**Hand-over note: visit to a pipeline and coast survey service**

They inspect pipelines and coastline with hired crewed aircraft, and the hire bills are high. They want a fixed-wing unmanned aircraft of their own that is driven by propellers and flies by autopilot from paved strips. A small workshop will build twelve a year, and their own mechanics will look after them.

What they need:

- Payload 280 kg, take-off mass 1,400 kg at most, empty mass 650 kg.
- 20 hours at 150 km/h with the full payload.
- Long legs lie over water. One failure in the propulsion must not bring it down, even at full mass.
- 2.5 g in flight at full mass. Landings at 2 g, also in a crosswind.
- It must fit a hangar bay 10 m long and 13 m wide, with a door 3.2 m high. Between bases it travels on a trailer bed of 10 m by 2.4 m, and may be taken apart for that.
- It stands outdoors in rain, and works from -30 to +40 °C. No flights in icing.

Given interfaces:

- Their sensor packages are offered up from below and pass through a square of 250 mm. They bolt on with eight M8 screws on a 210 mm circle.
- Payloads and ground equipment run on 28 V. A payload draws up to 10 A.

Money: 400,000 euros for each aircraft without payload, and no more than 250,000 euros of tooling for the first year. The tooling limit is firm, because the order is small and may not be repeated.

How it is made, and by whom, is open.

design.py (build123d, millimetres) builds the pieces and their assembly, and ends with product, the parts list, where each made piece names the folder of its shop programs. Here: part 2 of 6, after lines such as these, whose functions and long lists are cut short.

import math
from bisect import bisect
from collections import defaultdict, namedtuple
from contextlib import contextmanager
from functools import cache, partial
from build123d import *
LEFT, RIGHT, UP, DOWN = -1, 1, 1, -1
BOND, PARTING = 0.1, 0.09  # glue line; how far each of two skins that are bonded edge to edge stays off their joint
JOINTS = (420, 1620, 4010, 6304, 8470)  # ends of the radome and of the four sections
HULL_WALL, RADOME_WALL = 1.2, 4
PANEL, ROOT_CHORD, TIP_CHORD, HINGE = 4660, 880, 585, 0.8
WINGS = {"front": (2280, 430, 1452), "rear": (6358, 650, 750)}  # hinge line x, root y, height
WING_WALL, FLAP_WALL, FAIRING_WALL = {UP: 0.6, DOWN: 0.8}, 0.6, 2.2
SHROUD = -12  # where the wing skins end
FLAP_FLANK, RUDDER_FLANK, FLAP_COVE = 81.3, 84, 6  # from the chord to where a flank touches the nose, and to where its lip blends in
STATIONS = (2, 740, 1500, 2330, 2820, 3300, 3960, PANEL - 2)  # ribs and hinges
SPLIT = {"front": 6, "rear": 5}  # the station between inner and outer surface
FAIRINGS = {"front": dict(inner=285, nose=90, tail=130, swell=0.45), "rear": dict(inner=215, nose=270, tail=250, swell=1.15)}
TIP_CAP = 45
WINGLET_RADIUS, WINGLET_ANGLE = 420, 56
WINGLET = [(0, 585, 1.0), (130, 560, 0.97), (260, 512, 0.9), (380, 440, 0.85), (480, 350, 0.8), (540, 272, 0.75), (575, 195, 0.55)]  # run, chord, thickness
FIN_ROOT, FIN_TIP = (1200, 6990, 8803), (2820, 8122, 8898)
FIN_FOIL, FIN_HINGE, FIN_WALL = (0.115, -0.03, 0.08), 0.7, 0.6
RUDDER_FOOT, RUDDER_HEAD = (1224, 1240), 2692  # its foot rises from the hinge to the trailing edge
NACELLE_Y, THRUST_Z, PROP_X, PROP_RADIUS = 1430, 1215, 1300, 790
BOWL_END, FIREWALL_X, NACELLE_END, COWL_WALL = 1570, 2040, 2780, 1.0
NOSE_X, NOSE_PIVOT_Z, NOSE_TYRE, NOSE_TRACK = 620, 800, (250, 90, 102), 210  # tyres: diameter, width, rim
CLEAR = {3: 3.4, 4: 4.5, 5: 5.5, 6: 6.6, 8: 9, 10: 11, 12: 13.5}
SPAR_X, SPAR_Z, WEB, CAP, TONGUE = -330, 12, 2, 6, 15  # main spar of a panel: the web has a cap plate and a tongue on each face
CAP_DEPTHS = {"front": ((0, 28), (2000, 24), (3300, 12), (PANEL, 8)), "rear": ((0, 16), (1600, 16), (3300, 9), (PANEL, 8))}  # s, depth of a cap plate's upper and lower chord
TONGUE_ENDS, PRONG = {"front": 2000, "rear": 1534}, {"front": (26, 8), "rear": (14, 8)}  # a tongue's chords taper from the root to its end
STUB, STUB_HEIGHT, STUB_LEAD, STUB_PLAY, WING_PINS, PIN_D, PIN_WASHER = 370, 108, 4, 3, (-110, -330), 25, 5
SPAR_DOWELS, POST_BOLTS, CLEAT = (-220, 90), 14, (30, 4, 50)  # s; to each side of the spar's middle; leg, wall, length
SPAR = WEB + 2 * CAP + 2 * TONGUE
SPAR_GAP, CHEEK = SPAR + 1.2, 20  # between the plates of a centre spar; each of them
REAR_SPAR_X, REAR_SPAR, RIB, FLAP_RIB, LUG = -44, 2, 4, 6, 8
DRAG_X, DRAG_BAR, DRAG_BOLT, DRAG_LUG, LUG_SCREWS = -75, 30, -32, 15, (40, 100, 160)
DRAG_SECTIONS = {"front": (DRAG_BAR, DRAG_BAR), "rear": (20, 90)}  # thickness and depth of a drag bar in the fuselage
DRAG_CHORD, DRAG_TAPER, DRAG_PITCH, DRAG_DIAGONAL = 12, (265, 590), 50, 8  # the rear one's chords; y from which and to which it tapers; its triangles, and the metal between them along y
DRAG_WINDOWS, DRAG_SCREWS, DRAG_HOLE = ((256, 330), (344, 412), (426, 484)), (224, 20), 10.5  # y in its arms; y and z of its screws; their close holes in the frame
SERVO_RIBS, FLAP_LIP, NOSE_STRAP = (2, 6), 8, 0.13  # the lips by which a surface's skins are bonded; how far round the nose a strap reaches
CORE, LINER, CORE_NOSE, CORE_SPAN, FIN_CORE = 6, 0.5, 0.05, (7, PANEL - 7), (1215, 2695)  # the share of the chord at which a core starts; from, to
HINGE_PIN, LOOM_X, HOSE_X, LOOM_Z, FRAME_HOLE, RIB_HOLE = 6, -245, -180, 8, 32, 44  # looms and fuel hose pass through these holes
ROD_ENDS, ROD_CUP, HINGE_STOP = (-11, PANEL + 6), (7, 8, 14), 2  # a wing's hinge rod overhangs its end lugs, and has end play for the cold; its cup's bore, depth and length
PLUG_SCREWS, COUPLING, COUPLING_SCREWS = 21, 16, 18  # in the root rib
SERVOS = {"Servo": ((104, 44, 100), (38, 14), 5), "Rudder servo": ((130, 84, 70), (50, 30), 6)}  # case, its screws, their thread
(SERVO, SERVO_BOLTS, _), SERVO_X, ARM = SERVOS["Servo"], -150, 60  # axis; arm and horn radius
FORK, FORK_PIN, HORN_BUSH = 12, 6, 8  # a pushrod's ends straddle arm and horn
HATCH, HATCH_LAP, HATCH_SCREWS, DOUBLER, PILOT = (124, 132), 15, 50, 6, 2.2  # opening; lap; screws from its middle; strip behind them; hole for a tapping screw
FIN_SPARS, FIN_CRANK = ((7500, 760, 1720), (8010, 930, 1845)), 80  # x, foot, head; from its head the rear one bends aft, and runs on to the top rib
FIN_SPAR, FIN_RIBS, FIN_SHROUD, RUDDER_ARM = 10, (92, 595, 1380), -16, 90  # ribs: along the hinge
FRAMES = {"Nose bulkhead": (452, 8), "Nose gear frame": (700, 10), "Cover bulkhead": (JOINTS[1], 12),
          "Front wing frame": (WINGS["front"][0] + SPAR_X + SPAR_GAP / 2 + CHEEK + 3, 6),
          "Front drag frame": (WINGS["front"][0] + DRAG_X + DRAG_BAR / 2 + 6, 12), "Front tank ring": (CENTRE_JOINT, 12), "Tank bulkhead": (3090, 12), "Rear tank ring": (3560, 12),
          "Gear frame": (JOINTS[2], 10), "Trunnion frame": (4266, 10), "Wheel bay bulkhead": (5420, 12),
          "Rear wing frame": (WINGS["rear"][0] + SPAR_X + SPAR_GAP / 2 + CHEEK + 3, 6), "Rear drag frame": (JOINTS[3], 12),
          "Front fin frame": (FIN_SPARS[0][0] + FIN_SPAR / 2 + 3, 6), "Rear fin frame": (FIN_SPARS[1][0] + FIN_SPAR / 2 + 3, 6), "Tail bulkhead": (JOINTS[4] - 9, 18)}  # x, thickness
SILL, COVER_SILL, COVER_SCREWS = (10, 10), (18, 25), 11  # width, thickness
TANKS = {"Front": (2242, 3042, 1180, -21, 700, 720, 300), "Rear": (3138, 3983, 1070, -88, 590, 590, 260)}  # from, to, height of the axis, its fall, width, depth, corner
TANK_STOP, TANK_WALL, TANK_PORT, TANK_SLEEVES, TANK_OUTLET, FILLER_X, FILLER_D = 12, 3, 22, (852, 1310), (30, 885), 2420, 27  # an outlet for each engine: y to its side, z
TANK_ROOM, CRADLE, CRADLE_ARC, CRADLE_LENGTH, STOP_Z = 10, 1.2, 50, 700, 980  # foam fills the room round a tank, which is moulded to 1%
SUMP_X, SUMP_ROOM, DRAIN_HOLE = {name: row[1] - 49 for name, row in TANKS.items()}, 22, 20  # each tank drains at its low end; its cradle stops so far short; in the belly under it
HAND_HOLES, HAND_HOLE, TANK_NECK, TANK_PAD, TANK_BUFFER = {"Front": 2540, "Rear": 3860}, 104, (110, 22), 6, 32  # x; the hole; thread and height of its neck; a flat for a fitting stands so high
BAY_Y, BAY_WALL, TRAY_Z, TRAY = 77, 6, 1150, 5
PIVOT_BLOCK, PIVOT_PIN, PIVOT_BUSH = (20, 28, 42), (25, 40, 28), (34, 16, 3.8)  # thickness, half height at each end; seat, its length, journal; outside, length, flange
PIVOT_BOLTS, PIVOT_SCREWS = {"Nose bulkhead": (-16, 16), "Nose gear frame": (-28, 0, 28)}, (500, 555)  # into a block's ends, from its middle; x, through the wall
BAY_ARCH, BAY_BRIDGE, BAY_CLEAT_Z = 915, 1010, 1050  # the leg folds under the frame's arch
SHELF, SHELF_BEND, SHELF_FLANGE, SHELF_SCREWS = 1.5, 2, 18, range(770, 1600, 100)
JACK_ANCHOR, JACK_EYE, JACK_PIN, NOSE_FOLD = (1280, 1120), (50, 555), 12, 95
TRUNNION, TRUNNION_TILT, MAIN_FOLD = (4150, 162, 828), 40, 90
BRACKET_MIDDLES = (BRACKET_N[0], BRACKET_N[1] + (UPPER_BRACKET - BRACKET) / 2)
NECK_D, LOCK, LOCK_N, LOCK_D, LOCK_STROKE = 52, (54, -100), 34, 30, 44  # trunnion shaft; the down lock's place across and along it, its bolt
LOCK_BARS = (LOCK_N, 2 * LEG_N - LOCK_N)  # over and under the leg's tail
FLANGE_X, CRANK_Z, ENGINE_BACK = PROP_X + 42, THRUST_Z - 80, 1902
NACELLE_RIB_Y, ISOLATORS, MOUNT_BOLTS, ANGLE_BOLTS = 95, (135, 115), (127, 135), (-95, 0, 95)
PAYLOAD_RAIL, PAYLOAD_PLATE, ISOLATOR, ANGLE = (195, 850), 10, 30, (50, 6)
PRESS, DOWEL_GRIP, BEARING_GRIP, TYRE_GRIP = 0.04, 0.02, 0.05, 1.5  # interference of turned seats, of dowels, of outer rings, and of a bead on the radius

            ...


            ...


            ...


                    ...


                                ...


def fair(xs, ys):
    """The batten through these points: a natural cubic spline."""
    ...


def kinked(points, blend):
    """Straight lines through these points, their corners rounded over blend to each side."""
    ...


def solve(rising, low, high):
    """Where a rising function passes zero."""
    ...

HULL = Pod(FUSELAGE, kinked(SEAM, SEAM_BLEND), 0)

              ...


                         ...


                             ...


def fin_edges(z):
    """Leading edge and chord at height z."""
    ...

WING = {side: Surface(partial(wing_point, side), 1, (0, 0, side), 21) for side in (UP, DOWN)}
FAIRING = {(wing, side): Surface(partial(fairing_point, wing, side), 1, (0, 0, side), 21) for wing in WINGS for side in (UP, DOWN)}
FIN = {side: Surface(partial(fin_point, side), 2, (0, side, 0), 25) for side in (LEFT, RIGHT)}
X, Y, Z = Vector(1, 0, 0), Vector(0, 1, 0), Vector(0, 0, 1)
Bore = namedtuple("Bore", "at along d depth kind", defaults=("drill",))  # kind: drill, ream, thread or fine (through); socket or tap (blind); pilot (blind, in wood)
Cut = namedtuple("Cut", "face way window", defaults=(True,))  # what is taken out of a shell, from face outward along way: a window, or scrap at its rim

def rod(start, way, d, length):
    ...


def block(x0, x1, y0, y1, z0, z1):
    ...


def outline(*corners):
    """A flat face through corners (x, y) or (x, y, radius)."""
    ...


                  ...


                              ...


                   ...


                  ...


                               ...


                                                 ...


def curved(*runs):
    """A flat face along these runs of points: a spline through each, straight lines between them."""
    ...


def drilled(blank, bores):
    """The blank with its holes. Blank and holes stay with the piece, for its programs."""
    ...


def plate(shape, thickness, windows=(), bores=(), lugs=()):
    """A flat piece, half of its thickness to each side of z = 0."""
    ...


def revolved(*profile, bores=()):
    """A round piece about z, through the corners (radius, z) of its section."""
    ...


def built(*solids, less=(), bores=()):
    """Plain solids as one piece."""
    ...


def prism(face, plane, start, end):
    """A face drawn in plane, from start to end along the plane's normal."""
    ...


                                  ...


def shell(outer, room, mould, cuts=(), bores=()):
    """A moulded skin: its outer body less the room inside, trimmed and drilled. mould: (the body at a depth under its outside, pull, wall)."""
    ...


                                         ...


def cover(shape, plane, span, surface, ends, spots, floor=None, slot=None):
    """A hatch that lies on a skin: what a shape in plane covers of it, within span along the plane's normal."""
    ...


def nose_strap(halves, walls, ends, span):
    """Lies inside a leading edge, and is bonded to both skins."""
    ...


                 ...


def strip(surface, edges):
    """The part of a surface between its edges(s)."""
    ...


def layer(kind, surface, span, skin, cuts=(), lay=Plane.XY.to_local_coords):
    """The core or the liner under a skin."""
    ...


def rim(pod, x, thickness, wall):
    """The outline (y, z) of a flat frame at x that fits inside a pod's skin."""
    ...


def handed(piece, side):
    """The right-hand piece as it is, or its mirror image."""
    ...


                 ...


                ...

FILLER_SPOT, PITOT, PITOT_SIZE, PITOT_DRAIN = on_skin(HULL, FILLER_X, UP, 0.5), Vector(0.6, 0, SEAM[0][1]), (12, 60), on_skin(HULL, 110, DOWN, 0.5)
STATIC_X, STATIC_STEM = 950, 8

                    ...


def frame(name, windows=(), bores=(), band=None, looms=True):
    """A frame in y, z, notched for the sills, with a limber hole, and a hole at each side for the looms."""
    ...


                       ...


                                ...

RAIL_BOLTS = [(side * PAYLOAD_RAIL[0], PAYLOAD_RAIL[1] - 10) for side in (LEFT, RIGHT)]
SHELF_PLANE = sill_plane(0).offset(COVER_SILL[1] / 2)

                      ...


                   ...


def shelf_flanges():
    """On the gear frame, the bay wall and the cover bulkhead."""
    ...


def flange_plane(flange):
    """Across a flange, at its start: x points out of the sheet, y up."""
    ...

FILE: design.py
@cache
def shelf_screws():
    """Under their heads, on the right-hand shelf, and the way out."""
    def on_flange(name, count):
        flange = shelf_flanges()[name]
        out, (x, y) = Vector(*polar(1, 270 - flange.angle)), polar(SHELF_BEND, 90 - flange.angle, (0, -SHELF_BEND))
        spot = [flange_plane(flange).from_local_coords(Vector(*polar(SHELF_FLANGE / 2, -flange.angle, (x, y)), -t) + out * k) for t in steps(15, (flange.end - flange.start).length - 15, count) for k in (0, 1)]
        return list(zip(spot[::2], spot[1::2]))
    on_sill = [(Vector(a, shelf_edge(a) - COVER_SILL[0] / 2 - 1, SHELF), Vector(a, shelf_edge(a) - COVER_SILL[0] / 2 - 1, SHELF + 1)) for a in map(on_shelf, SHELF_SCREWS)]
    place = SHELF_PLANE.from_local_coords
    return {name: [(place(p), place(q) - place(p)) for p, q in spots] for name, spots in (("frame", on_flange("frame", 4)), ("wall", on_flange("wall", 9)), ("sill", on_sill))}


SHELF_PORT = Vector(on_shelf(STATIC_X), 275)


def shelf_base():
    frame_edge, wall_edge, rear_edge = shelf_flanges().values()
    outer = [(a, shelf_edge(a) - 2) for a in steps(rear_edge.start.X, frame_edge.start.X, 9)]
    return curved(outer, [(frame_edge.start.X, wall_edge.start.Y), (rear_edge.start.X, wall_edge.start.Y)]) - disc(*tuple(SHELF_PORT)[:2], FRAME_HOLE)


def make_shelf(hand):
    """Ties a bay wall to the sill from end to end, so that drag and side loads reach the skin as shear."""
    with BuildPart() as shelf:
        extrude(shelf_base(), amount=SHELF)
        for flange in shelf_flanges().values():
            inner, outer = ([polar(r, 90 - a, (0, -SHELF_BEND)) for a in steps(0, flange.angle, 3)] for r in (SHELF_BEND, SHELF_BEND + SHELF))
            with BuildSketch(flange_plane(flange)):
                with BuildLine():
                    ThreePointArc(*inner)
                    Polyline(inner[-1], *(polar(SHELF_FLANGE, -flange.angle, arc[-1]) for arc in (inner, outer)), outer[-1])
                    ThreePointArc(*outer)
                    Line(outer[0], inner[0])
                make_face()
            extrude(amount=-(flange.end - flange.start).length)
    local = SHELF_PLANE.to_local_coords
    return handed(drilled(shelf.part, [Bore(local(p), local(p - n) - local(p), CLEAR[4], SHELF) for spots in shelf_screws().values() for p, n in spots]), hand)


def make_cover_bulkhead():
    upper = outline(*both([(370, 1175, 30), (335, 1390, 150), (170, 1590, 200)]))
    bolts = through(RAIL_BOLTS, CLEAR[8], 12) + through(bay_cleat_bolts(), CLEAR[6], 12)
    return frame("Cover bulkhead", [upper, disc(0, 915, 130), *(disc(side * 265, 1000, 150) for side in (LEFT, RIGHT))], bolts)


def spar_blocks(wing): return (0,) if wing == "front" else (-150, 150)
def spar_bolts(wing): return [p for y in spar_blocks(wing) for p in four(45, 28, (y, 0))]
def spar_dowels(blocks): return [(y + way * 45, 0) for y in blocks for way in (-1, 1)]
def wing_pins(wing): return [(side * (WINGS[wing][1] + s), 0) for side in (LEFT, RIGHT) for s in WING_PINS]
def anchor_screws(pins): return [(y - math.copysign(26, y), h) for y, _ in pins for h in (-10, 10)]
PUMPS = [(y, 850) for y in (-150, -50, 50, 150)]


def make_wing_frame(wing):
    _, root, z = WINGS[wing]
    bolts = through([(y, z + SPAR_Z + h) for y, h in spar_bolts(wing)], CLEAR[10], 6)
    if wing == "rear":
        return frame("Rear wing frame", [outline(*both([(215, 850, 25), (205, 990, 80), (100, 1095, 80)])), box(-110, 110, 590, 680, 40)], bolts)
    nuts = [box(side * (root + s - 36), side * (root + s + 19), z + SPAR_Z - 19, z + SPAR_Z + 19, 8) for side in (LEFT, RIGHT) for s in WING_PINS]
    pumps = through([(y, h + d) for y, h in PUMPS for d in (-28, 28)], 5, 6, "thread")
    windows = [outline(*both([(260, 915, 60), (385, 1060, 100), (360, 1385, 40)])), outline(*both([(240, 1540, 15), (110, 1635, 100)]))]
    return frame("Front wing frame", [*windows, *nuts], bolts + pumps + through(RAIL_BOLTS, CLEAR[8], 6))


def drag_screws(z=0): return four(*DRAG_SCREWS, (0, z))


def make_drag_frame(wing):
    if wing == "front":
        windows = [[(170, 815, 60), (290, STOP_Z - 35, 15)], [(355, STOP_Z + 35, 60), (365, 1150, 300), (340, 1395, 40)], [(260, 1505, 15), (120, 1630, 100)]]
        _, root, z = WINGS[wing]
        lugs = [box(side * (root + DRAG_BOLT - 24), side * (root + 50), z - 17, z + 17) for side in (LEFT, RIGHT)]
        return frame("Front drag frame", [*(outline(*both(half)) for half in windows), *lugs])
    screws = through(drag_screws(WINGS[wing][2]), DRAG_HOLE, FRAMES["Rear drag frame"][1])
    return frame("Rear drag frame", [outline(*both([(220, 800, 25), (205, 990, 80), (100, 1095, 80)])), box(-110, 110, 605, 700, 40)], screws)


def tank_section(name, x, grow):
    x0, x1, z, fall, width, depth, corner = TANKS[name]
    z += fall * (x - x0) / (x1 - x0)
    return box(-width / 2 - grow, width / 2 + grow, z - depth / 2 - grow, z + depth / 2 + grow, corner + grow)


def tank_slope(name): return TANKS[name][3] / (TANKS[name][1] - TANKS[name][0])
def tank_room(name, x): return tank_section(name, x, TANK_ROOM + BOND - tank_slope(name) * 6)  # in a frame of 12
def make_tank_ring(name): return frame(f"{name} tank ring", [tank_room(name, FRAMES[f"{name} tank ring"][0])])


def on_tank(name, x, side):
    """A plane on a tank's top or bottom; its z points out of the tank."""
    x0, _, z, _, _, depth, _ = TANKS[name]
    slope = tank_slope(name)
    return Plane((x, 0, z + slope * (x - x0) + side * depth / 2), (1, 0, slope), (-slope * side, 0, side))


def cradle_x(name): return min(sum(TANKS[name][:2]) / 2, SUMP_X[name] - SUMP_ROOM - CRADLE_LENGTH / 2)
def saddles(name): return {"fore": cradle_x(name) - CRADLE_LENGTH / 2 + 40, "aft": cradle_x(name) + CRADLE_LENGTH / 2 - 40}


def trough(name, inner, outer):
    """A layer under a tank, from inner to outer off its wall; its z points down from the tank's bottom."""
    *_, width, _, corner = TANKS[name]
    flat = width / 2 - corner
    arcs = [[(way * (flat + (corner + gap) * sin(a)), (corner + gap) * cos(a) - corner) for a in steps(0, CRADLE_ARC, 3)[::turn]]
            for way, gap, turn in ((1, outer, 1), (1, inner, -1), (-1, inner, 1), (-1, outer, -1))]
    edges = [edge for arc, after in zip(arcs, arcs[1:] + arcs[:1]) for edge in (Edge.make_three_point_arc(*arc), Edge.make_line(arc[-1], after[0]))]
    return built(prism(Face(Wire(edges)), Plane.YZ, -CRADLE_LENGTH / 2, CRADLE_LENGTH / 2))


def make_cradle(name): return trough(name, TANK_ROOM - CRADLE, TANK_ROOM)
def make_cradle_pad(name): return trough(name, 0, TANK_ROOM - CRADLE)


def make_saddle(name, end):
    """Stands on the belly, under one end of a cradle."""
    x = saddles(name)[end]
    return plate(rim(HULL, x, 12, HULL_WALL), 12, [tank_room(name, x), limber_hole(x), box(-600, 600, on_tank(name, x, DOWN).origin.Z + 85, 2000)])


def sump_port(name): return on_tank(name, SUMP_X[name], DOWN)
def hand_hole(name): return on_tank(name, HAND_HOLES[name], UP).offset(TANK_PAD)
def filler_port(): return Plane(FILLER_SPOT[0] - FILLER_SPOT[1] * filler_length(), z_dir=FILLER_SPOT[1])
def tank_pads(name): return [(hand_hole(name), HAND_HOLE + 40), *([(filler_port(), 60)] if name == "Front" else [])]  # each with its diameter


def tank_ports(name):
    """The hand hole, the two sleeves that join the tanks, and the drain; in the front tank, both outlets and the filler too."""
    x0, x1, *_ = TANKS[name]
    port = lambda plane, d=TANK_PORT: Bore(plane.origin, -plane.z_dir, d, TANK_WALL + 1)
    sleeves = [port(at((x1, 0, z), X) if name == "Front" else at((x0, 0, z), -X)) for z in TANK_SLEEVES]
    return [port(hand_hole(name), HAND_HOLE), *sleeves, port(sump_port(name)), *([*(port(at((x0, side * TANK_OUTLET[0], TANK_OUTLET[1]), -X)) for side in (LEFT, RIGHT)), port(filler_port())] if name == "Front" else [])]


def filler_length():
    """From the skin down to its pad on the front tank."""
    (point, normal), (x0, x1, z, fall, _, depth, _) = FILLER_SPOT, TANKS["Front"]
    return round(solve(lambda t: z + depth / 2 + fall * ((point - normal * t).X - x0) / (x1 - x0) - (point - normal * t).Z, 0, 400)) - TANK_PAD


def tank_body(name, depth):
    x0, x1, _, fall, *_ = TANKS[name]
    section = Plane.YZ.offset(x0 + depth) * tank_section(name, x0 + depth, -depth)
    with BuildPart() as body:
        extrude(section, amount=math.hypot(1, fall / (x1 - x0)) * (x1 - x0 - 2 * depth), dir=(x1 - x0, 0, fall))
        fillet([*body.faces().sort_by(Axis.X)[0].edges(), *body.faces().sort_by(Axis.X)[-1].edges()], 30 - depth)
        for pad, d in tank_pads(name):
            r = d / 2 - depth * tan(15)  # its flank falls at 30
            add(pad * revolved((0, -depth), (r, -depth), (r + (22 - depth) / tan(30), -22), (0, -22)))
    return body.part


def make_tank(name):
    return built(tank_body(name, 0), less=[tank_body(name, TANK_WALL)], bores=tank_ports(name))


def make_tank_bulkhead(): return frame("Tank bulkhead", [box(-70, 70, 785, 1485, 50), *(box(side * 120, side * 300, 920, 1320, 80) for side in (LEFT, RIGHT))])


def make_tank_stop():
    """Keeps a tank's end off the hoses and screw heads at a frame."""
    return plate(box(-200, 200, STOP_Z - 16, STOP_Z + 16, 10), TANK_STOP)


def make_tank_buffer():
    """Holds a tank so far off the tank bulkhead that a hand reaches the sleeves."""
    return built(block(-200, 200, STOP_Z - 16, STOP_Z + 16, -TANK_BUFFER / 2, TANK_BUFFER / 2))


def trunnion_point(side, n, l=0, x=TRUNNION[0]):
    """n along a main trunnion, l out along its leg."""
    a = TRUNNION_TILT
    return Vector(x, side * (TRUNNION[1] + n * sin(a) + l * cos(a)), TRUNNION[2] + n * cos(a) - l * sin(a))


BRACKET_BOLTS, LOCK_BOLTS = (-26, 26), (-13, 13)
BRAKE_UNIT = (0, 945)


def frame_bolts():
    """Of both brackets and both lock bars: n, l."""
    return [(n, l) for n in BRACKET_MIDDLES for l in BRACKET_BOLTS] + [(n, LOCK[1] + l) for n in LOCK_BARS for l in LOCK_BOLTS]


def make_gear_frame(name):
    yz = lambda *a: tuple(trunnion_point(*a))[1:]
    bores = through([yz(side, n, l) for side in (LEFT, RIGHT) for n, l in frame_bolts()], CLEAR[10], 10)
    top = HULL.height(FRAMES[name][0], 0, UP)
    windows = [outline(*both([(255, 1000, 25), (255, top - 160, 150), (105, top - 42, 180)]))]
    if name == "Gear frame":
        return frame(name, [*windows, box(-42, 42, 800, 950, 40), box(-50, 50, 670, 715, 20)], bores)
    slots = [outline(*((*yz(side, n, l), r) for n, l, r in ((-4, -72, 10), (28, -72, 10), (28, 260, 0), (-4, 260, 0)))) for side in (LEFT, RIGHT)]
    return frame(name, [*windows, *slots, box(-45, 45, 665, 735, 25)], bores + through([(BRAKE_UNIT[0] + y, BRAKE_UNIT[1]) for y in (-60, 60)], 5, 10, "thread"))


def make_wheel_bay_bulkhead(): return frame("Wheel bay bulkhead", band=62)


def fin_bolts(k):
    x, foot, _ = FIN_SPARS[k]
    return four(24, (1130 - foot - 30) / 2, (0, (1130 + foot + 30) / 2))


def make_fin_frame(k):
    name = ("Front fin frame", "Rear fin frame")[k]
    windows = [box(side * 85, side * 150, 860, 1080, 30) for side in (LEFT, RIGHT)] if k == 0 else []
    return frame(name, windows, through(fin_bolts(k), CLEAR[8], 6))


def make_tail_bulkhead():
    """A plug that follows the taper of the tail."""
    plug = HULL.closed(HULL.stations(front("Tail bulkhead"), back("Tail bulkhead"), 4), HULL_WALL + BOND)
    return built(plug, less=[rod((JOINTS[4] + 1, 0, HULL.seam(JOINTS[4]) - 25), -X, 40, 40)])


def centre_spar_end(wing): return WINGS[wing][1] + WING_PINS[0] + (28 if wing == "front" else 40)


def make_centre_spar(wing):
    """One of the two plates between which the wings' tongues are pinned. Carbon on the aircraft"""
    end, h = centre_spar_end(wing), STUB_HEIGHT / 2
    shape = outline(*both([(150, -h - 28, 300), (end, -h, 28), (end, 18, 20), (end - 60, h, 40)] if wing == "front" else [(end, -h, 28), (end, h, 20)]))
    fitted = through(wing_pins(wing), PIN_D, CHEEK, "ream") + through(spar_dowels(spar_blocks(wing)), 10 - DOWEL_GRIP, CHEEK, "ream")
    between = [WINGS[wing][1] + sum(WING_PINS) / 2 + way * 60 - 8 for way in (-1, 1)]
    windows = [box(-75, 75, -28, 28, 20), *(box(*(side * y for y in between), -18, 18, 17) for side in (LEFT, RIGHT))] if wing == "rear" else []
    return plate(shape, CHEEK, windows, fitted + through(spar_bolts(wing), CLEAR[10], CHEEK) + [Bore((y, h, CHEEK / 2), -Z, 5, 10, "tap") for y, h in anchor_screws(wing_pins(wing))])


def make_spar_block():
    """It stays clear of the stubs' ends, so that the pins alone place a wing."""
    half = WINGS["front"][1] - STUB - STUB_PLAY
    blank = built(block(-half, half, -45, 45, -SPAR_GAP / 2, SPAR_GAP / 2), less=[prism(box(-31, 31, -34, 34, 12), Plane.XY, -SPAR_GAP, SPAR_GAP)])
    return drilled(blank, through(four(45, 28), CLEAR[10], SPAR_GAP) + through(spar_dowels([0]), 10 - DOWEL_GRIP, SPAR_GAP, "ream"))


def make_drag_bar(wing):
    """Along z. Each end is bolted to the lug of a panel's rear spar, and takes its twist and its fore-and-aft bending."""
    root, half = WINGS[wing][1], DRAG_BAR / 2
    return built(prism(box(-half, half, -half, half), Plane.XY, 0.5 - root, root - 0.5), bores=[Bore((half, 0, side * (root + DRAG_BOLT)), -X, 12, DRAG_BAR, "ream") for side in (LEFT, RIGHT)])


def make_rear_drag_bar():
    """Along x. It reaches far out of the slim tail: a deep truss that is screwed to its frame, and tapers to the lugs."""
    root, (y0, y1), (thickness, depth), slim = WINGS["rear"][1], DRAG_TAPER, DRAG_SECTIONS["rear"], DRAG_BAR / 2
    inner = lambda y: depth / 2 - (depth / 2 - slim) * max(y - y0, 0) / (y1 - y0) - DRAG_CHORD
    half = [(y0, -depth / 2, 100), (y1, -slim, 100), (root - 0.5, -slim), (root - 0.5, slim), (y1, slim, 100), (y0, depth / 2, 100)]
    base, apex = DRAG_PITCH - DRAG_DIAGONAL / 2, inner(0) * (1 - DRAG_DIAGONAL / DRAG_PITCH)
    windows = [outline((y - base, way * inner(0), 9), (y + base, way * inner(0), 9), (y, -way * apex, 9)) for k in range(-3, 4) for y, way in [(k * DRAG_PITCH, UP if k % 2 else DOWN)]]
    windows += [window for a, b in DRAG_WINDOWS for window in mirrored_windows((a, -inner(a), 9), (b, -inner(b), 9), (b, inner(b), 9), (a, inner(a), 9))]
    lugs = through([(side * (root + DRAG_BOLT), 0) for side in (LEFT, RIGHT)], 12, thickness, "ream")
    return plate(outline(*both(half)), thickness, windows, lugs + through(drag_screws(), 10, thickness, "thread"))


PAYLOAD_SPAN = (back("Cover bulkhead"), front("Front wing frame"))
PAYLOAD_FEET = 125


def make_payload_rail():
    half = (PAYLOAD_SPAN[1] - PAYLOAD_SPAN[0]) / 2
    bores = [Bore((way * PAYLOAD_FEET, 0, 0), -Z, 8, 20, "thread") for way in (-1, 1)] + [Bore((way * half, 0, -10), X * -way, 8, 22, "tap") for way in (-1, 1)]
    return built(block(-half, half, -12.5, 12.5, -20, 0), bores=bores)


PAYLOAD_SOCKET = (0, 152)  # beside the square of 250 that a package may fill


def make_payload_plate():
    """A turret or pallet is offered up through the hatch, and bolted to the ring of holes."""
    threads = through([polar(105, a) for a in range(0, 360, 45)], 8, PAYLOAD_PLATE, "thread") + through(four(PLUG_SCREWS, PLUG_SCREWS, PAYLOAD_SOCKET), 3, PAYLOAD_PLATE, "thread")
    return plate(box(-160, 160, -230, 230, 25), PAYLOAD_PLATE, [disc(0, 0, 170), disc(*PAYLOAD_SOCKET, RIB_HOLE)], through(four(PAYLOAD_FEET, PAYLOAD_RAIL[0]), CLEAR[8], PAYLOAD_PLATE) + threads)


JACK_BOLTS = (32, 68)  # behind the jack's anchor


def make_bay_wall():
    """It passes under the gear frame's arch, and takes the jack's thrust back to the pivot."""
    x0, x1, arch, (_, low, high), z = back("Nose bulkhead") + BOND, front("Cover bulkhead") - BOND, back("Nose gear frame") + BOND, PIVOT_BLOCK, NOSE_PIVOT_Z
    shape = outline((x0, z - low), (NOSE_X - 40, z - high, 200), (740, z - high, 80), (1060, BAY_BRIDGE, 200), (x1, BAY_BRIDGE), (x1, TRAY_Z), (775, TRAY_Z, 30), (arch, BAY_BRIDGE),
                    (arch, BAY_ARCH), (arch - 20, BAY_ARCH, 10), (NOSE_X - 20, z + high, 100), (x0, z + low))
    windows = [outline((745, 810, 14), (935, 965, 10), (745, 932, 20)), outline((775, 1015, 16), (1130, 1078, 14), (1130, 1120, 14), (805, 1120, 30)), outline((1330, 1036, 6), (1540, 1036, 18), (1540, 1078, 14))]
    jack = through([JACK_ANCHOR], 14, BAY_WALL) + through([*((JACK_ANCHOR[0] + x, JACK_ANCHOR[1]) for x in JACK_BOLTS), *((x, z) for x in PIVOT_SCREWS)], CLEAR[8], BAY_WALL)
    cleats = through([(x1 + BOND - CLEAT_HOLE, BAY_CLEAT_Z + h) for h in (-POST_BOLTS, POST_BOLTS)], CLEAR[6], BAY_WALL)
    shelf = through([(p.X, p.Z) for p, _ in shelf_screws()["wall"]], 4, BAY_WALL, "thread")
    return plate(shape, BAY_WALL, windows, through([(NOSE_X, z)], PIVOT_BUSH[0], BAY_WALL, "ream") + jack + cleats + shelf)


# What the avionics tray carries, and what the back of a nacelle's frame: size, places
BOXES = {"Battery": ((190, 130, 165), [(1480, -215), (1480, 215)]), "Radio": ((130, 100, 48), [(1240, -200), (1240, 200)]),
         "Inertial unit": ((100, 90, 70), [(1480, 0)]), "Air data unit": ((70, 80, 36), [(850, -110)]),
         "Battery breaker": ((70, 50, 45), [(1480, -118), (1480, 118)]), "Contactor": ((44, 40, 36), [(1388, -72), (1388, 72)]),
         "Bus tie": ((40, 40, 30), [(1372, 0)])}
NACELLE_BOXES = {"Fuel valve": ((50, 36, 40), [(0, 1268)]), "Engine controller": ((140, 80, 35), [(0, 1175)])}
SOCKETS = {"Inertial unit": (-25, 0, 25), "Air data unit": (-30, -10, 10, 30), "Engine controller": (-26, 0, 26), "Bus tie": (-10, 10)}  # across the box; the others have one
BOARDS = {"Power board": ((160, 120), [(1235, -66), (1235, 66)]), "Flight computer": ((100, 80), [(1070, -66), (1070, 66)])}
STANDOFF, TRAY_HOLE = 10, (950, 0)
HOOD, HOOD_WALL, HOOD_SCREWS = (1005, 1325, 136, 105), 2, 9  # over the boards: from, to, half width, height; its screws from its ends
# Terminals of the boards: x, y
POWER_STUDS = {name: (66, 33 - 22 * k) for k, name in enumerate(("Ground", "Bus", "Contactor", "Drive"))}
POWER_EDGE = 49
POWER_OUTPUTS = {name: (38 - 24 * k, side * POWER_EDGE) for side, row in ((1, ("Main gear", "Front wing", "Engine", "Fuel", "Payload")), (-1, ("Link", "Rear wing", "Tail", "Nose", "Avionics")))
                 for k, name in enumerate(row)}
COMPUTER_PLUGS = {"Supply": (42, 0), "Sensors": (-42, 0), "Radio": (0, 32), "Navigation": (0, -32)}


def box_size(name): return {**BOXES, **NACELLE_BOXES}[name][0]
def box_feet(name): return four(box_size(name)[0] / 2 + 8, 45) if name == "Battery" else [(way * (box_size(name)[0] / 2 + 8), 0) for way in (-1, 1)]
def box_screws(boxes): return [(x + a, y + b) for name, (_, places) in boxes.items() for x, y in places for a, b in box_feet(name)]
def board_holes(name): return four(*(size / 2 - 5 for size in BOARDS[name][0])) + ([(-22, 0), (50, 12), (50, -12)] if name == "Power board" else [])
def hood_screws(): return [(x, side * (HOOD[2] - 12)) for x in (HOOD[0] - HOOD_SCREWS, HOOD[1] + HOOD_SCREWS) for side in (LEFT, RIGHT)]


def make_tray():
    boards = [(x + a, y + b) for name, (_, places) in BOARDS.items() for x, y in places for a, b in board_holes(name)]
    shape = outline((780, -170, 30), (1330, -310, 100), (1606, -310, 15), (1606, 310, 15), (1330, 310, 100), (780, 170, 30))
    under = [box(x - a / 2 + 22, x + a / 2 - 22, y - b / 2 + 22, y + b / 2 - 22, 12) for name in ("Battery", "Radio") for (a, b, _), places in [BOXES[name]] for x, y in places]
    beside = [outline(*((x, side * y, 10) for x, y in ((915, 150), (1145, 150), (1145, 240), (915, 182)))) for side in (LEFT, RIGHT)]
    return plate(shape, TRAY, [disc(*TRAY_HOLE, FRAME_HOLE), *under, *beside], through(box_screws(BOXES) + hood_screws(), 4, TRAY, "thread") + through(boards, 3, TRAY, "thread"))


HOOD_PORT = Vector(HOOD[0], 0, 70)


def make_hood():
    """Keeps the wheel bay's spray off the boards; the looms leave it aft. It stands on z = 0."""
    (x0, x1, half, height), wall = HOOD, HOOD_WALL
    feet = [prism(box(x - HOOD_SCREWS - 1, x + HOOD_SCREWS + 1, y - 8, y + 8, 1), Plane.XY, 0, 3) for x, y in hood_screws()]
    room = [prism(box(x0 + wall, x1 - wall, wall - half, half - wall, 3), Plane.XY, 0, height - wall), prism(box(-122, 122, 38, height - 10, 10), Plane.YZ, x1 - 5, x1 + 1),
            rod(HOOD_PORT - X, X, FRAME_HOLE, 5)]
    return built(prism(box(x0, x1, -half, half, 4), Plane.XY, 0, height), *feet, less=room, bores=[Bore((x, y, 3), -Z, CLEAR[4], 3) for x, y in hood_screws()])


def make_board(name):
    (a, b), _ = BOARDS[name]
    return built(prism(box(-a / 2, a / 2, -b / 2, b / 2), Plane.XY, 0, 1.6), less=[rod((x, y, -1), Z, 3.2, 4) for x, y in board_holes(name)])


# ---------------------------------------------------------------- wings, drawn as right-hand panels: x from the hinge line, y from the root
NACELLE_S = NACELLE_Y - WINGS["front"][1]
NACELLE_NECK = (FIREWALL_X + 22 - WINGS["front"][0], -100)  # where the nacelle ribs leave the wing


def hatch_centre(k): return SERVO_X, STATIONS[k] - 42


def hatch_spots(k):
    """The hatch's screws on the lower skin."""
    spots = []
    for x, s in four(HATCH[0] / 2 + 9, HATCH_SCREWS, hatch_centre(k)):
        u = solve(lambda u: WING[DOWN].at(s, u).X - x, 0, 1)
        spots.append((WING[DOWN].at(s, u), WING[DOWN].normal(s, u)))
    return spots


def make_wing_skin(side, nacelle, hand):
    cuts, notches, bores, surface, wall = [], [], [], WING[side], WING_WALL[side]
    for k in SERVO_RIBS if side == DOWN else ():
        (x, s), (a, b) = hatch_centre(k), HATCH
        cuts.append(box(x - a / 2, x + a / 2, s - b / 2, s + b / 2, 10))
        notches.append(Cut(box(-32, 10, STATIONS[k] - 1, STATIONS[k] + 11, 4), Z * side, False))
        bores += skin_holes(hatch_spots(k), wall, PILOT)
    if nacelle:
        cuts += [box(NACELLE_NECK[0] - 5, NACELLE_NECK[1] + 5, NACELLE_S + y - 5, NACELLE_S + y + 5, 4) for y in (-NACELLE_RIB_Y, NACELLE_RIB_Y)] + [disc(-165, NACELLE_S, 80)]
    body = lambda depth: surface.solid(steps(-10, PANEL + 10, 5), depth, 10, -14)
    return handed(shell(surface.solid(steps(0, PANEL, 5), floor=PARTING), body(wall), (body, surface.pull, wall), [from_above(face, 0, side) for face in cuts] + notches, bores), hand)


def make_nose_strap(hand): return handed(nose_strap(WING, WING_WALL, (0, PANEL), (3, PANEL)), hand)


def on_wing(s, x): return math.sqrt((HINGE + x / chord(s)) / (HINGE + SHROUD / chord(s)))
CORE_GAP = SPAR / 2 + 1.5
WING_CORES = {"Nose": strip(WING[UP], lambda s: (math.sqrt(CORE_NOSE / HINGE), on_wing(s, SPAR_X - CORE_GAP))),
              "Box": strip(WING[UP], lambda s: (on_wing(s, SPAR_X + CORE_GAP), on_wing(s, REAR_SPAR_X - REAR_SPAR)))}  # ahead of the main spar, and between the spars


def make_wing_layer(part, kind, hand): return handed(layer(kind, WING_CORES[part], CORE_SPAN, WING_WALL[UP]), hand)


def make_hatch(k, hand):
    """Covers a servo; its arm swings in the slot."""
    (x, s), (a, b), rib = hatch_centre(k), HATCH, STATIONS[k]
    shape = box(x - a / 2 - HATCH_LAP, x + a / 2 + HATCH_LAP, s - b / 2 - 8, s + b / 2 + 8, 12)
    return handed(cover(shape, Plane.XY, (-70, -8), WING[DOWN], [rib - 200, rib + 100], hatch_spots(k), 0, box(x - 38, x + 38, rib - 8, rib + 11, 4)), hand)


def make_hatch_doubler(): return plate(box(-HATCH_SCREWS - 10, HATCH_SCREWS + 10, -6, 6, 4), DOUBLER, bores=through([(-HATCH_SCREWS, 0), (HATCH_SCREWS, 0)], PILOT, DOUBLER))


NACELLE_RIBS = {way: NACELLE_S + way * NACELLE_RIB_Y for way in (-1, 1)}
CLEAT_HOLE = CLEAT[0] - 12
POSTS = sorted([370, TONGUE_ENDS["front"] - 16, *(s + 18 for s in STATIONS[1:-1]), *(s + way * (3 + CLEAT_HOLE) for way, s in NACELLE_RIBS.items())])  # of their bolts; a rib stands on each but two


def spar_half(s): return SPAR / 2 if s < min(TONGUE_ENDS.values()) else WEB / 2 + CAP
def spar_edge(side, s, half=WEB / 2 + CAP): return side * (min(side * wing_height(s, SPAR_X + way * half, side) for way in (-1, 1)) - WING_WALL[side] - BOND)
def post_bolts(end, z=SPAR_Z): return [(s, z + way * POST_BOLTS) for s in POSTS if s < end for way in (DOWN, UP)]


def bays(end):
    """From post to post; the root is solid."""
    stops = [s for s in POSTS if s < end] + [PANEL + 10] * (end == PANEL)
    return list(zip((150, *(s + 28 for s in stops)), (s - 28 for s in stops)))


def spar_holes(thickness, end, z=SPAR_Z):
    fitted = through([(s, z) for s in WING_PINS], PIN_D, thickness, "ream") + through([(s, z) for s in SPAR_DOWELS], 10 - DOWEL_GRIP, thickness, "ream")
    return fitted + through(post_bolts(end, z), CLEAR[6], thickness)


def stub(): return [(RIB, STUB_HEIGHT / 2), (30 - STUB, STUB_HEIGHT / 2), (-STUB, STUB_HEIGHT / 2 - 24)]  # from the root rib to its tapered end


def spar_outline():
    """The stub that enters the centre spar, and the room between the skins."""
    lower, upper = ([(s, spar_edge(side, s)) for s in steps(40, PANEL, 9)] for side in (DOWN, UP))
    corners = [[(s, SPAR_Z + h)] for s, h in stub()] + [[(s, SPAR_Z - h)] for s, h in reversed(stub())]
    return curved(lower, upper[::-1], *corners)


def make_spar_web():
    holes = [disc(s, SPAR_Z - 1, 40) for a, b in bays(PANEL) for s in steps(a - 30, b + 30, round((b - a + 60) / 115) + 1)[1:-1]]
    return plate(spar_outline(), WEB, holes, spar_holes(WEB, PANEL))

def make_spar_cap(wing):
    """A ladder: its chords carry the bending, and lie on the web with their whole depth."""
    inner = lambda side, s: (s, spar_edge(side, s) - side * kinked(CAP_DEPTHS[wing], 1)(s), 12)
    return plate(spar_outline(), CAP, [outline(inner(DOWN, a), inner(DOWN, b), inner(UP, b), inner(UP, a)) for a, b in bays(PANEL)], spar_holes(CAP, PANEL))


def make_tongue(wing):
    """About the spar's middle, with the lead-in on its outer face. Its chords taper, and let the load in gradually."""
    end, (thick, thin) = TONGUE_ENDS[wing], PRONG[wing]
    root, tip = (min(side * (spar_edge(side, s, SPAR / 2) - SPAR_Z) for side in (UP, DOWN)) // 1 for s in (40, end))
    inner = lambda s: root - thick + (tip - thin - root + thick) * s / end
    half = [(end, tip, 6), (40, root), (*stub()[0], 20), *stub()[1:]]
    with BuildPart() as tongue:
        with BuildSketch():
            add(outline(*half, *((s, -h, *r) for s, h, *r in reversed(half))))
            add([outline((a, -inner(a), 12), (b, -inner(b), 12), (b, inner(b), 12), (a, inner(a), 12)) for a, b in bays(end)], mode=Mode.SUBTRACT)
        extrude(amount=TONGUE / 2, both=True)
        add(prism(outline((-STUB - 1, TONGUE / 2 - STUB_LEAD - 1), (STUB_LEAD + 1 - STUB, TONGUE / 2 + 1), (-STUB - 1, TONGUE / 2 + 1)), Plane.XZ, -60, 60), mode=Mode.SUBTRACT)
    return drilled(tongue.part, spar_holes(TONGUE, end, 0))


def cleat_bolts(z): return [(s + way * (3 + CLEAT_HOLE), z + h) for way, s in NACELLE_RIBS.items() for h in (-POST_BOLTS, POST_BOLTS)]
CLEATS = ((SPAR_X + SPAR / 2, 1, SPAR_Z), (REAR_SPAR_X - REAR_SPAR / 2, -1, 0))  # on the main and the rear spar: x, the way along the rib, z


def make_cleat():
    """Bolts a nacelle rib to a spar, or a bay wall to the cover bulkhead."""
    leg, wall, length = CLEAT
    bores = [Bore(spot, way, CLEAR[6], wall) for h in (-POST_BOLTS, POST_BOLTS) for spot, way in (((CLEAT_HOLE, wall, h), -Y), ((wall, CLEAT_HOLE, h), -X))]
    return built(prism(outline((0, 0), (leg, 0), (leg, wall), (wall, wall), (wall, leg), (0, leg)), Plane.XY, -length / 2, length / 2), bores=bores)


def make_rear_spar():
    x = REAR_SPAR_X + REAR_SPAR / 2
    corners = [(s, wing_height(s, x, side) - side * (WING_WALL[side] + BOND)) for side, s in ((DOWN, RIB + 0.2), (DOWN, PANEL - RIB - 0.2), (UP, PANEL - RIB - 0.2), (UP, RIB + 0.2))]
    slots = [box(s - RIB / 2 - 0.2, s + RIB / 2 + 0.2, -LUG - 0.2, LUG + 0.2) for s in STATIONS[1:-1]]
    return plate(outline(*corners), REAR_SPAR, slots, through([*cleat_bolts(0), *((s, 0) for s in LUG_SCREWS)], CLEAR[6], REAR_SPAR))


def make_drag_lug():
    """Along x from the root; it lies on the rear spar's front face."""
    half = DRAG_BAR / 2
    bores = through([(DRAG_BOLT, 0)], 12, DRAG_LUG, "ream") + through([(s, 0) for s in LUG_SCREWS], 6, DRAG_LUG, "thread")
    return built(block(DRAG_BOLT - 20, LUG_SCREWS[-1] + 40, -half, half, -DRAG_LUG / 2, DRAG_LUG / 2), bores=bores)


def rib_section(s, thickness):
    """The room inside the skins, in x, z."""
    runs = [[(p.X, p.Z) for p in (WING[side].inset(s + thickness / 2, u, WING_WALL[side] + BOND) for u in steps(0.012, 1, 41))] for side in (UP, DOWN)]
    return curved(runs[0][::-1], runs[1])


def core_notch(part, s, thickness):
    curve = WING_CORES[part].curve(s + thickness / 2, lined(WING_WALL[UP]), 6)
    run = [(p.X, p.Z) for p in curve.positions(steps(0, 1, 21))]
    return [curved(run, [(run[-1][0], 150), (run[0][0], 150)])] if CORE_SPAN[0] < s < CORE_SPAN[1] else []


def make_nose_rib(k):
    s = min(max(STATIONS[k], 3), PANEL - 3)
    nose = -HINGE * chord(s)
    d = min(0.07 * chord(s), (SPAR_X - nose) / 3.5)
    holes = [disc(x, 0.012 * chord(s), d) for x in (steps(nose + 110, SPAR_X - 75, 3 if k < 2 else 2) if k < 5 else [(nose + SPAR_X) / 2 + 5])]
    strap = box(-900, nose + 0.014 * chord(s) + 4, -150, 150)
    return plate(rib_section(s, 6), 6, [box(SPAR_X - spar_half(s) - BOND, 50, -150, 150), strap, *core_notch("Nose", s, 6), *holes])


def hinge_lug(start):
    return outline((start, -LUG), (LUG, -LUG, LUG - 0.01), (LUG, LUG, LUG - 0.01), (start, LUG))


def servo_seat(kind, way):
    """The slot by which a servo's shaft enters a rib, and its four screws."""
    x, (_, bolts, d) = SERVO_X, SERVOS[kind]
    return outline((x - 9, -9 * way, 8.9), (x + 9, -9 * way, 8.9), (x + 9, 150 * way), (x - 9, 150 * way)), through(four(*bolts, (x, 0)), CLEAR[d], RIB)


def rear_rib_blank(s, thickness):
    """From the main spar to the rear spar; the root rib runs on past it."""
    end = SHROUD - 2 if s == STATIONS[0] else REAR_SPAR_X - REAR_SPAR / 2 - BOND
    with BuildSketch() as rib:
        add(rib_section(s, thickness))
        add([box(-900, SPAR_X + spar_half(s) + BOND, -150, 150), box(end, 50, -150, 150), *core_notch("Box", s, thickness)], mode=Mode.SUBTRACT)
    return rib.sketch


def plug_screws(): return four(PLUG_SCREWS, PLUG_SCREWS, (LOOM_X, LOOM_Z))
def coupling_screws(): return [(HOSE_X, LOOM_Z + way * COUPLING_SCREWS) for way in (DOWN, UP)]


def make_hinge_rib(k):
    s, half = STATIONS[k], DRAG_BAR / 2 + 0.2
    windows, bores = [disc(LOOM_X, LOOM_Z, RIB_HOLE)], through([(0, 0)], HINGE_PIN + 0.1, RIB, "ream")
    if k in SERVO_RIBS:
        slot, screws = servo_seat("Servo", DOWN)
        notches = [box(p.X - 8, p.X + 8, -150, p.Z + WING_WALL[DOWN] + DOUBLER + 1.5, 2) for p, _ in hatch_spots(k)[1::2]]
        windows, bores = [*windows, slot, *notches], bores + screws
    elif k == 0:
        windows += [box(DRAG_X + DRAG_BAR / 2 - 0.2, DRAG_X + half + DRAG_LUG, -half, half), disc(HOSE_X, LOOM_Z, COUPLING), disc(-115, 5, 54)]
        bores += through(plug_screws() + coupling_screws(), 3, RIB, "thread")
    else:
        windows += [disc(HOSE_X, LOOM_Z, FRAME_HOLE), disc(-110, 0, 0.045 * chord(s))]
    return plate(rear_rib_blank(s, RIB), RIB, windows, bores, [hinge_lug(REAR_SPAR_X - 8 if k else SHROUD - 8)])


def make_nacelle_rib(way):
    """Cleated to both spars; its lower end carries the firewall."""
    s, (x, _, z), (x0, x1) = NACELLE_RIBS[way], WINGS["front"], NACELLE_NECK
    low = CRANK_Z - z
    hanger = outline((x0, 0), (x0, low - 125, 6), (x0 + 55, low - 125, 20), (x1, low + 130, 100), (x1, 0))
    windows = [disc(LOOM_X, LOOM_Z, RIB_HOLE), disc(HOSE_X, LOOM_Z, FRAME_HOLE), disc(x0 + 60, low + 205, 64), disc(x0 + 78, low + 110, 40)]
    cleats = through([(a + along * CLEAT_HOLE, h + b) for a, along, h in CLEATS for b in (-POST_BOLTS, POST_BOLTS)], CLEAR[6], 6)
    return plate(rear_rib_blank(s, 6), 6, windows, cleats + through([(x0 + 26, low + h) for h in ANGLE_BOLTS], CLEAR[8], 6), [hanger])


def make_hinge_rod(length):
    """It lies loose between two stops, and is drawn out by the thread in its end."""
    return built(rod((0, 0, 0), Z, HINGE_PIN, length), bores=[Bore((0, 0, 0), Z, 3, 8, "tap")])


def make_hinge_stop(): return plate(disc(0, 0, 2 * LUG), HINGE_STOP)


def make_rod_cup():
    """Stops a wing's hinge rod beyond the tip rib; its mouth lies on z = 0."""
    bore, depth, length = ROD_CUP
    return revolved((0, 0), (LUG, 0), (LUG, length - 1), (LUG - 1, length), (0, length), bores=[Bore((0, 0, 0), Z, bore, depth, "socket")])


# Control surfaces: a conical nose about the hinge, flat flanks, and a lip at each edge. size(s) gives the chord behind the hinge and the angle at which the flanks leave the nose
def flap_size(s): return (1 - HINGE) * chord(s), FLAP_FLANK


def flank(size, s, depth):
    """The nose's radius, the flank's angle, and where the flank meets the trailing lip."""
    (length, angle), lip = size(s), FLAP_WALL + BOND / 2
    r = (length - FLAP_LIP) * cos(angle) + lip * sin(angle) - depth
    return r, angle, ((r - (lip - depth) * sin(angle)) / cos(angle), lip - depth)


def flap_body(size, ends, spare, depth=0):
    """The upper half, with lips that are so much longer, on a skirt."""
    faces, rings, coves = [], [], []
    for s in ends:
        r, angle, (x, lip) = flank(size, s, depth)
        blend = (r * sin(FLAP_COVE) - lip) / (1 - sin(FLAP_COVE))
        nose, cove = [polar(r, a) for a in steps(180 - FLAP_COVE, angle, 3)], [polar(blend, a, polar(r + blend, 180 - FLAP_COVE)) for a in steps(270, 360 - FLAP_COVE, 3)]
        x0, x1 = -r - FLAP_LIP - spare, size(s)[0] + spare - depth
        rest = [nose[-1], (x, lip), (x1, lip), (x1, -5 - spare), (x0, -5 - spare), (x0, lip), cove[0]]
        cove, nose, rest = ([Vector(a, s, b) for a, b in run] for run in (cove, nose, rest))
        rings.append([*rest, nose[0]])
        coves.append(Edge.make_three_point_arc(*cove))
        faces.append(Face(Wire([coves[-1], Edge.make_three_point_arc(*nose), *Wire.make_polygon(rest, False).edges()])))
    faces += [Face(Wire.make_polygon([*rings[0][k:k + 2], *rings[1][k:k + 2][::-1]])) for k in range(6)]
    faces += [Face.make_surface_from_curves(*coves), Face.revolve(Edge.make_line(rings[0][-1], rings[1][-1]), 180 - FLAP_COVE - angle, Axis.Y)]
    return Solid(Shell(faces))


def flap_skin(size, s0, s1, cuts):
    body = partial(flap_body, size, [s0 - 10, s1 + 10], 8)
    return shell(flap_body(size, [s0, s1], 0), body(FLAP_WALL), (body, Z, FLAP_WALL), [from_above(face, -1)._replace(window=False) for face in cuts])


def rib_offset(k): return 7 if k in SERVO_RIBS else 3  # from a hinge to the rib outboard of it; the horn lies between


FLAP_JOINT = STATIONS[3] + 40


def flap_spans(wing):
    k = SPLIT[wing]
    return {"root": (STATIONS[0] + 3, FLAP_JOINT - BOND), "middle": (FLAP_JOINT + BOND, STATIONS[k] - 3), "tip": (STATIONS[k] + rib_offset(k) + BOND, STATIONS[-1] - 3)}


def make_flap_skin(wing, part, hand):
    """The upper skin of one side is the lower skin of the other."""
    s0, s1 = flap_spans(wing)[part]
    notches = [box(-50, LUG + 4, s - 3, s + rib_offset(k) + 0.5, 2.5) for k, s in enumerate(STATIONS) if s0 < s < s1]
    return handed(flap_skin(flap_size, s0, s1, notches), hand)


def flap_profile(size, s, gap=BOND):
    """Nose and trailing end of the room inside a control surface."""
    r, angle, (x, z) = flank(size, s, FLAP_WALL + gap)
    x -= (1.6 - z) * tan(angle)
    return [polar(r, a) for a in steps(angle, 360 - angle, 13)], [(x, -1.6), (x, 1.6)]


def flap_rib(size, s, thickness, hole, end=600):
    nose, tail = flap_profile(size, s)
    shape = upward(Face(Wire([Edge.make_three_point_arc(nose[0], nose[6], nose[-1]), *(Edge.make_line(a, b) for a, b in zip((nose[-1], *tail), (*tail, nose[0])))])))
    return plate(shape, thickness, [box(end, 700, -50, 50)], through([(0, 0)], hole, thickness, "ream"))


def make_flap_rib(k): return flap_rib(flap_size, STATIONS[k] + rib_offset(k) + FLAP_RIB, FLAP_RIB, HINGE_PIN + 0.1)


def make_flap_splice(): return flap_rib(flap_size, FLAP_JOINT + 6, 12, HINGE_PIN + 1)


def make_horn(radius, reach, wide):
    """Its blade is bonded to a rib: so long, and so wide to each side of the chord."""
    shape = outline((-wide, wide, wide - 1), (reach, wide / 3, 2), (reach, -wide / 3, 2), (9, -wide, 3), (8, -radius - 8, 7.5), (-8, -radius - 8, 7.5), (-wide, -wide, 10))
    return plate(shape, RIB, bores=through([(0, 0)], HINGE_PIN + 0.1, RIB, "ream") + through([(0, -radius)], HORN_BUSH - DOWEL_GRIP, RIB, "ream"))


def tip_section(plane, c, thickness, tail, depth=0):
    """A whole aerofoil that ends at x = tail; with depth, the room inside it."""
    end, nose = (0.86, tail - c + 1.6 * depth) if depth else (1, tail - c)
    edges = []
    for side in (UP, DOWN):
        points = [(nose + (end * c - 1.6 * depth) * u * u, 0, thickness * c * wing_foil(side, end * u * u) + side * (1.6 * u ** 8 if not depth else -depth * min(8 * u, 1) ** 0.7)) for u in steps(0, 1, 13)]
        edges.append(Edge.make_spline([plane.from_local_coords(p) for p in points], parameters=list(range(13))))
    return Wire([*edges, Edge.make_line(edges[0] @ 1, edges[1] @ 1)])


TIP_TAIL = (1 - HINGE) * TIP_CHORD
TIP_JOINT = TIP_TAIL - TIP_CHORD / 2
LAMP_X = -345


def winglet_plane(run):
    bend = min(math.degrees(run / WINGLET_RADIUS), WINGLET_ANGLE)
    straight = run - math.radians(bend) * WINGLET_RADIUS
    return Plane((0, WINGLET_RADIUS * sin(bend) + straight * cos(bend), WINGLET_RADIUS * (1 - cos(bend)) + straight * sin(bend)), X, (0, -sin(bend), cos(bend)))


@cache
def winglet():
    chords, thicknesses = (fair([row[0] for row in WINGLET], [row[k] for row in WINGLET]) for k in (1, 2))
    loft = lambda runs, depth: Solid.make_loft([tip_section(winglet_plane(s), chords(s), thicknesses(s), TIP_TAIL, depth) for s in runs])
    return loft(steps(0, WINGLET[-1][0], 12), 0).cut(loft(steps(-4, WINGLET[-1][0] - 45, 10), 3))


def make_winglet(part, end, hand):
    plane = winglet_plane(WINGLET[-1][0] / 2)
    with BuildPart() as quarter:
        add(winglet(), clean=False)
        add(plane * block(TIP_JOINT + end * 0.05, end * 700, (0.05 if part == "outer" else -0.05), (600 if part == "outer" else -600), -300, 300), mode=Mode.INTERSECT, clean=False)
    return handed(drilled(quarter.part, []), hand)


def make_tip_cap(end, hand):
    loft = lambda angles, depth: Solid.make_loft([tip_section(Plane((0, (TIP_CAP - 2 * depth) * sin(a), 4 * sin(a))), TIP_CHORD - 45 * (1 - cos(a)), max(cos(a), 0.1), TIP_TAIL - 6 * (1 - cos(a)), depth) for a in angles])
    with BuildPart() as cap:
        add(loft(steps(0, 76, 7), 0), clean=False)
        add(loft(steps(-4, 52, 4), 3), mode=Mode.SUBTRACT, clean=False)
        add(block(TIP_JOINT + end * 0.05, end * 700, -10, 100, -100, 100), mode=Mode.INTERSECT, clean=False)
    return handed(drilled(cap.part, [Bore((LAMP_X, TIP_CAP, 6), -Y, 10, 20)] if end < 0 else []), hand)


def make_fairing(wing, side, hand): return handed(fairing(wing, side), hand)


FAIRING_RIB, FAIRING_LIDS = 6.5, {"front": UP, "rear": DOWN}  # inboard of the root; the half that comes off for bolts and plugs


@cache
def fairing_spots(wing):
    """Screws of the half that comes off"""
    surface, y = FAIRING[wing, FAIRING_LIDS[wing]], WINGS[wing][1] - FAIRING_RIB
    return [(surface.at(y, u), surface.normal(y, u)) for x in (-625, -515, -390, -245, -20) for u in [solve(lambda u: surface.at(y, u).X - x, 0, 1)]]


@cache
def fairing(wing, side):
    """Upper or lower half, x from the hinge line, trimmed to the fuselage."""
    (x, root, z), surface, inner = WINGS[wing], FAIRING[wing, side], FAIRINGS[wing]["inner"]

    def meets(u):
        """It stands clear of the forward cover, which slides off forward."""
        clear = lambda y: min(y - 1 - 2.5 * (1 - u) ** 8 - HULL.width(max(x + p.X, JOINTS[1]), z + p.Z - side * depth) for p in [surface.at(y, u)] for depth in (0, FAIRING_WALL + 3 * (1 - u) ** 6))
        y = solve(clear, inner + 1, root)
        return surface.at(y, u).X, y
    edge = [meets(u) for u in (0, *steps(0.1, 1, 25))]
    x0, y0, _ = Vector(edge[0]) + (Vector(edge[0]) - Vector(edge[1])).normalized() * 25
    edge = [(x0 - 120, y0), (x0, y0), *edge[1:], (edge[-1][0] + 150, edge[-1][1])]
    tail = [(surface.at(y, 1).X - 3, y) for y in steps(inner - 10, root + 10, 9)]
    cuts = [outline(*edge, (edge[-1][0], inner - 40), (edge[0][0], inner - 40)), curved(tail, [(tail[0][0] + 60, root + 10), (tail[0][0] + 60, inner - 10)])]
    screws = skin_holes(fairing_spots(wing), FAIRING_WALL, 3.2) if side == FAIRING_LIDS[wing] else []
    body = lambda depth: surface.solid(steps(inner - 5, root + 8, 8), depth, 7, -14)
    return shell(surface.solid(steps(inner, root - 0.5, 8), floor=PARTING), body(FAIRING_WALL), (body, surface.pull, FAIRING_WALL), [from_above(face, -side, side) for face in cuts], screws)


def make_fairing_rib(wing):
    root = WINGS[wing][1]
    runs = [[(p.X, p.Z) for p in (FAIRING[wing, side].inset(root - 1, u, FAIRING_WALL + BOND) for u in steps(0.012, 0.96, 41))] for side in (UP, DOWN)]
    half = DRAG_BAR / 2 + 0.1
    windows = [box(SPAR_X - SPAR_GAP / 2 - 1, SPAR_X + SPAR_GAP / 2 + 1, SPAR_Z - STUB_HEIGHT / 2 - 1, SPAR_Z + STUB_HEIGHT / 2 + 1), box(DRAG_X - half, DRAG_X + half + DRAG_LUG + 1, -half, half),
               box(LOOM_X - 29, HOSE_X + 16, LOOM_Z - 29, LOOM_Z + 29, 6), disc(-450, 12, 80), disc(-570, 10, 66)]
    pilots = [Bore(((p - n * FAIRING_WALL).X, (p - n * FAIRING_WALL).Z, 0), (-n.X, -n.Z, 0), PILOT, 13, "pilot") for lid in WINGS for p, n in fairing_spots(lid)]
    return plate(curved(runs[0][::-1], runs[1]), 12, windows, pilots + through([(0, 0)], HINGE_PIN + 2, 12))


# ---------------------------------------------------------------- fin and rudder
def hinge_x(z): return fin_edges(z)[0] + FIN_HINGE * fin_edges(z)[1]
RUDDER_AXIS = Vector(hinge_x(FIN_TIP[0]) - hinge_x(FIN_ROOT[0]), 0, FIN_TIP[0] - FIN_ROOT[0]).normalized()
RUDDER = Plane((hinge_x(FIN_ROOT[0]), 0, FIN_ROOT[0]), Y.cross(RUDDER_AXIS), -Y)  # y runs up the hinge, z to the left
RUDDER_ENDS = (((hinge_x(RUDDER_FOOT[0]), RUDDER_FOOT[0]), (sum(fin_edges(RUDDER_FOOT[1])), RUDDER_FOOT[1])), ((8500, RUDDER_HEAD), (8900, RUDDER_HEAD)))  # x, z
FIN_REAR_SPAR, FIN_REAR_SPAR_ENDS, RUDDER_ROD = -72, (20, 1520), (FIN_RIBS[0] - RIB / 2, 1667)


def on_rudder(x, z): return tuple(RUDDER.to_local_coords(Vector(x, 0, z)))[:2]
def off_rudder(a, s): return RUDDER.from_local_coords((a, s, 0))


def rudder_size(s):
    (a0, s0), (a1, s1) = (on_rudder(row[2], row[0]) for row in (FIN_ROOT, FIN_TIP))
    return a0 + (a1 - a0) * (s - s0) / (s1 - s0), RUDDER_FLANK


def fin_width(x, z, depth=0):
    u = solve(lambda u: FIN[RIGHT].inset(z, u, depth).X - x, 0, 1)
    return FIN[RIGHT].inset(z, u, depth).Y


def fin_spar_half(x, z): return min(fin_width(x + way * FIN_SPAR / 2, z, lined(FIN_WALL)) for way in (-1, 1))


FIN_SKIN = Plane((FIN_ROOT[1], 0, FIN_ROOT[0]), (cos(25), 0, -sin(25)), (sin(25), 0, cos(25)))  # the skins lie along the fin's sweep


def on_fin(hand, x, z):
    u = solve(lambda u: FIN[hand].at(z, u).X - x, 0, 1)
    return FIN[hand].at(z, u), FIN[hand].normal(z, u)


def rudder_box(a0, a1, s0, s1, r): return outline(*((p.X, p.Z, r) for a, s in ((a0, s0), (a1, s0), (a1, s1), (a0, s1)) for p in [off_rudder(a, s)]))
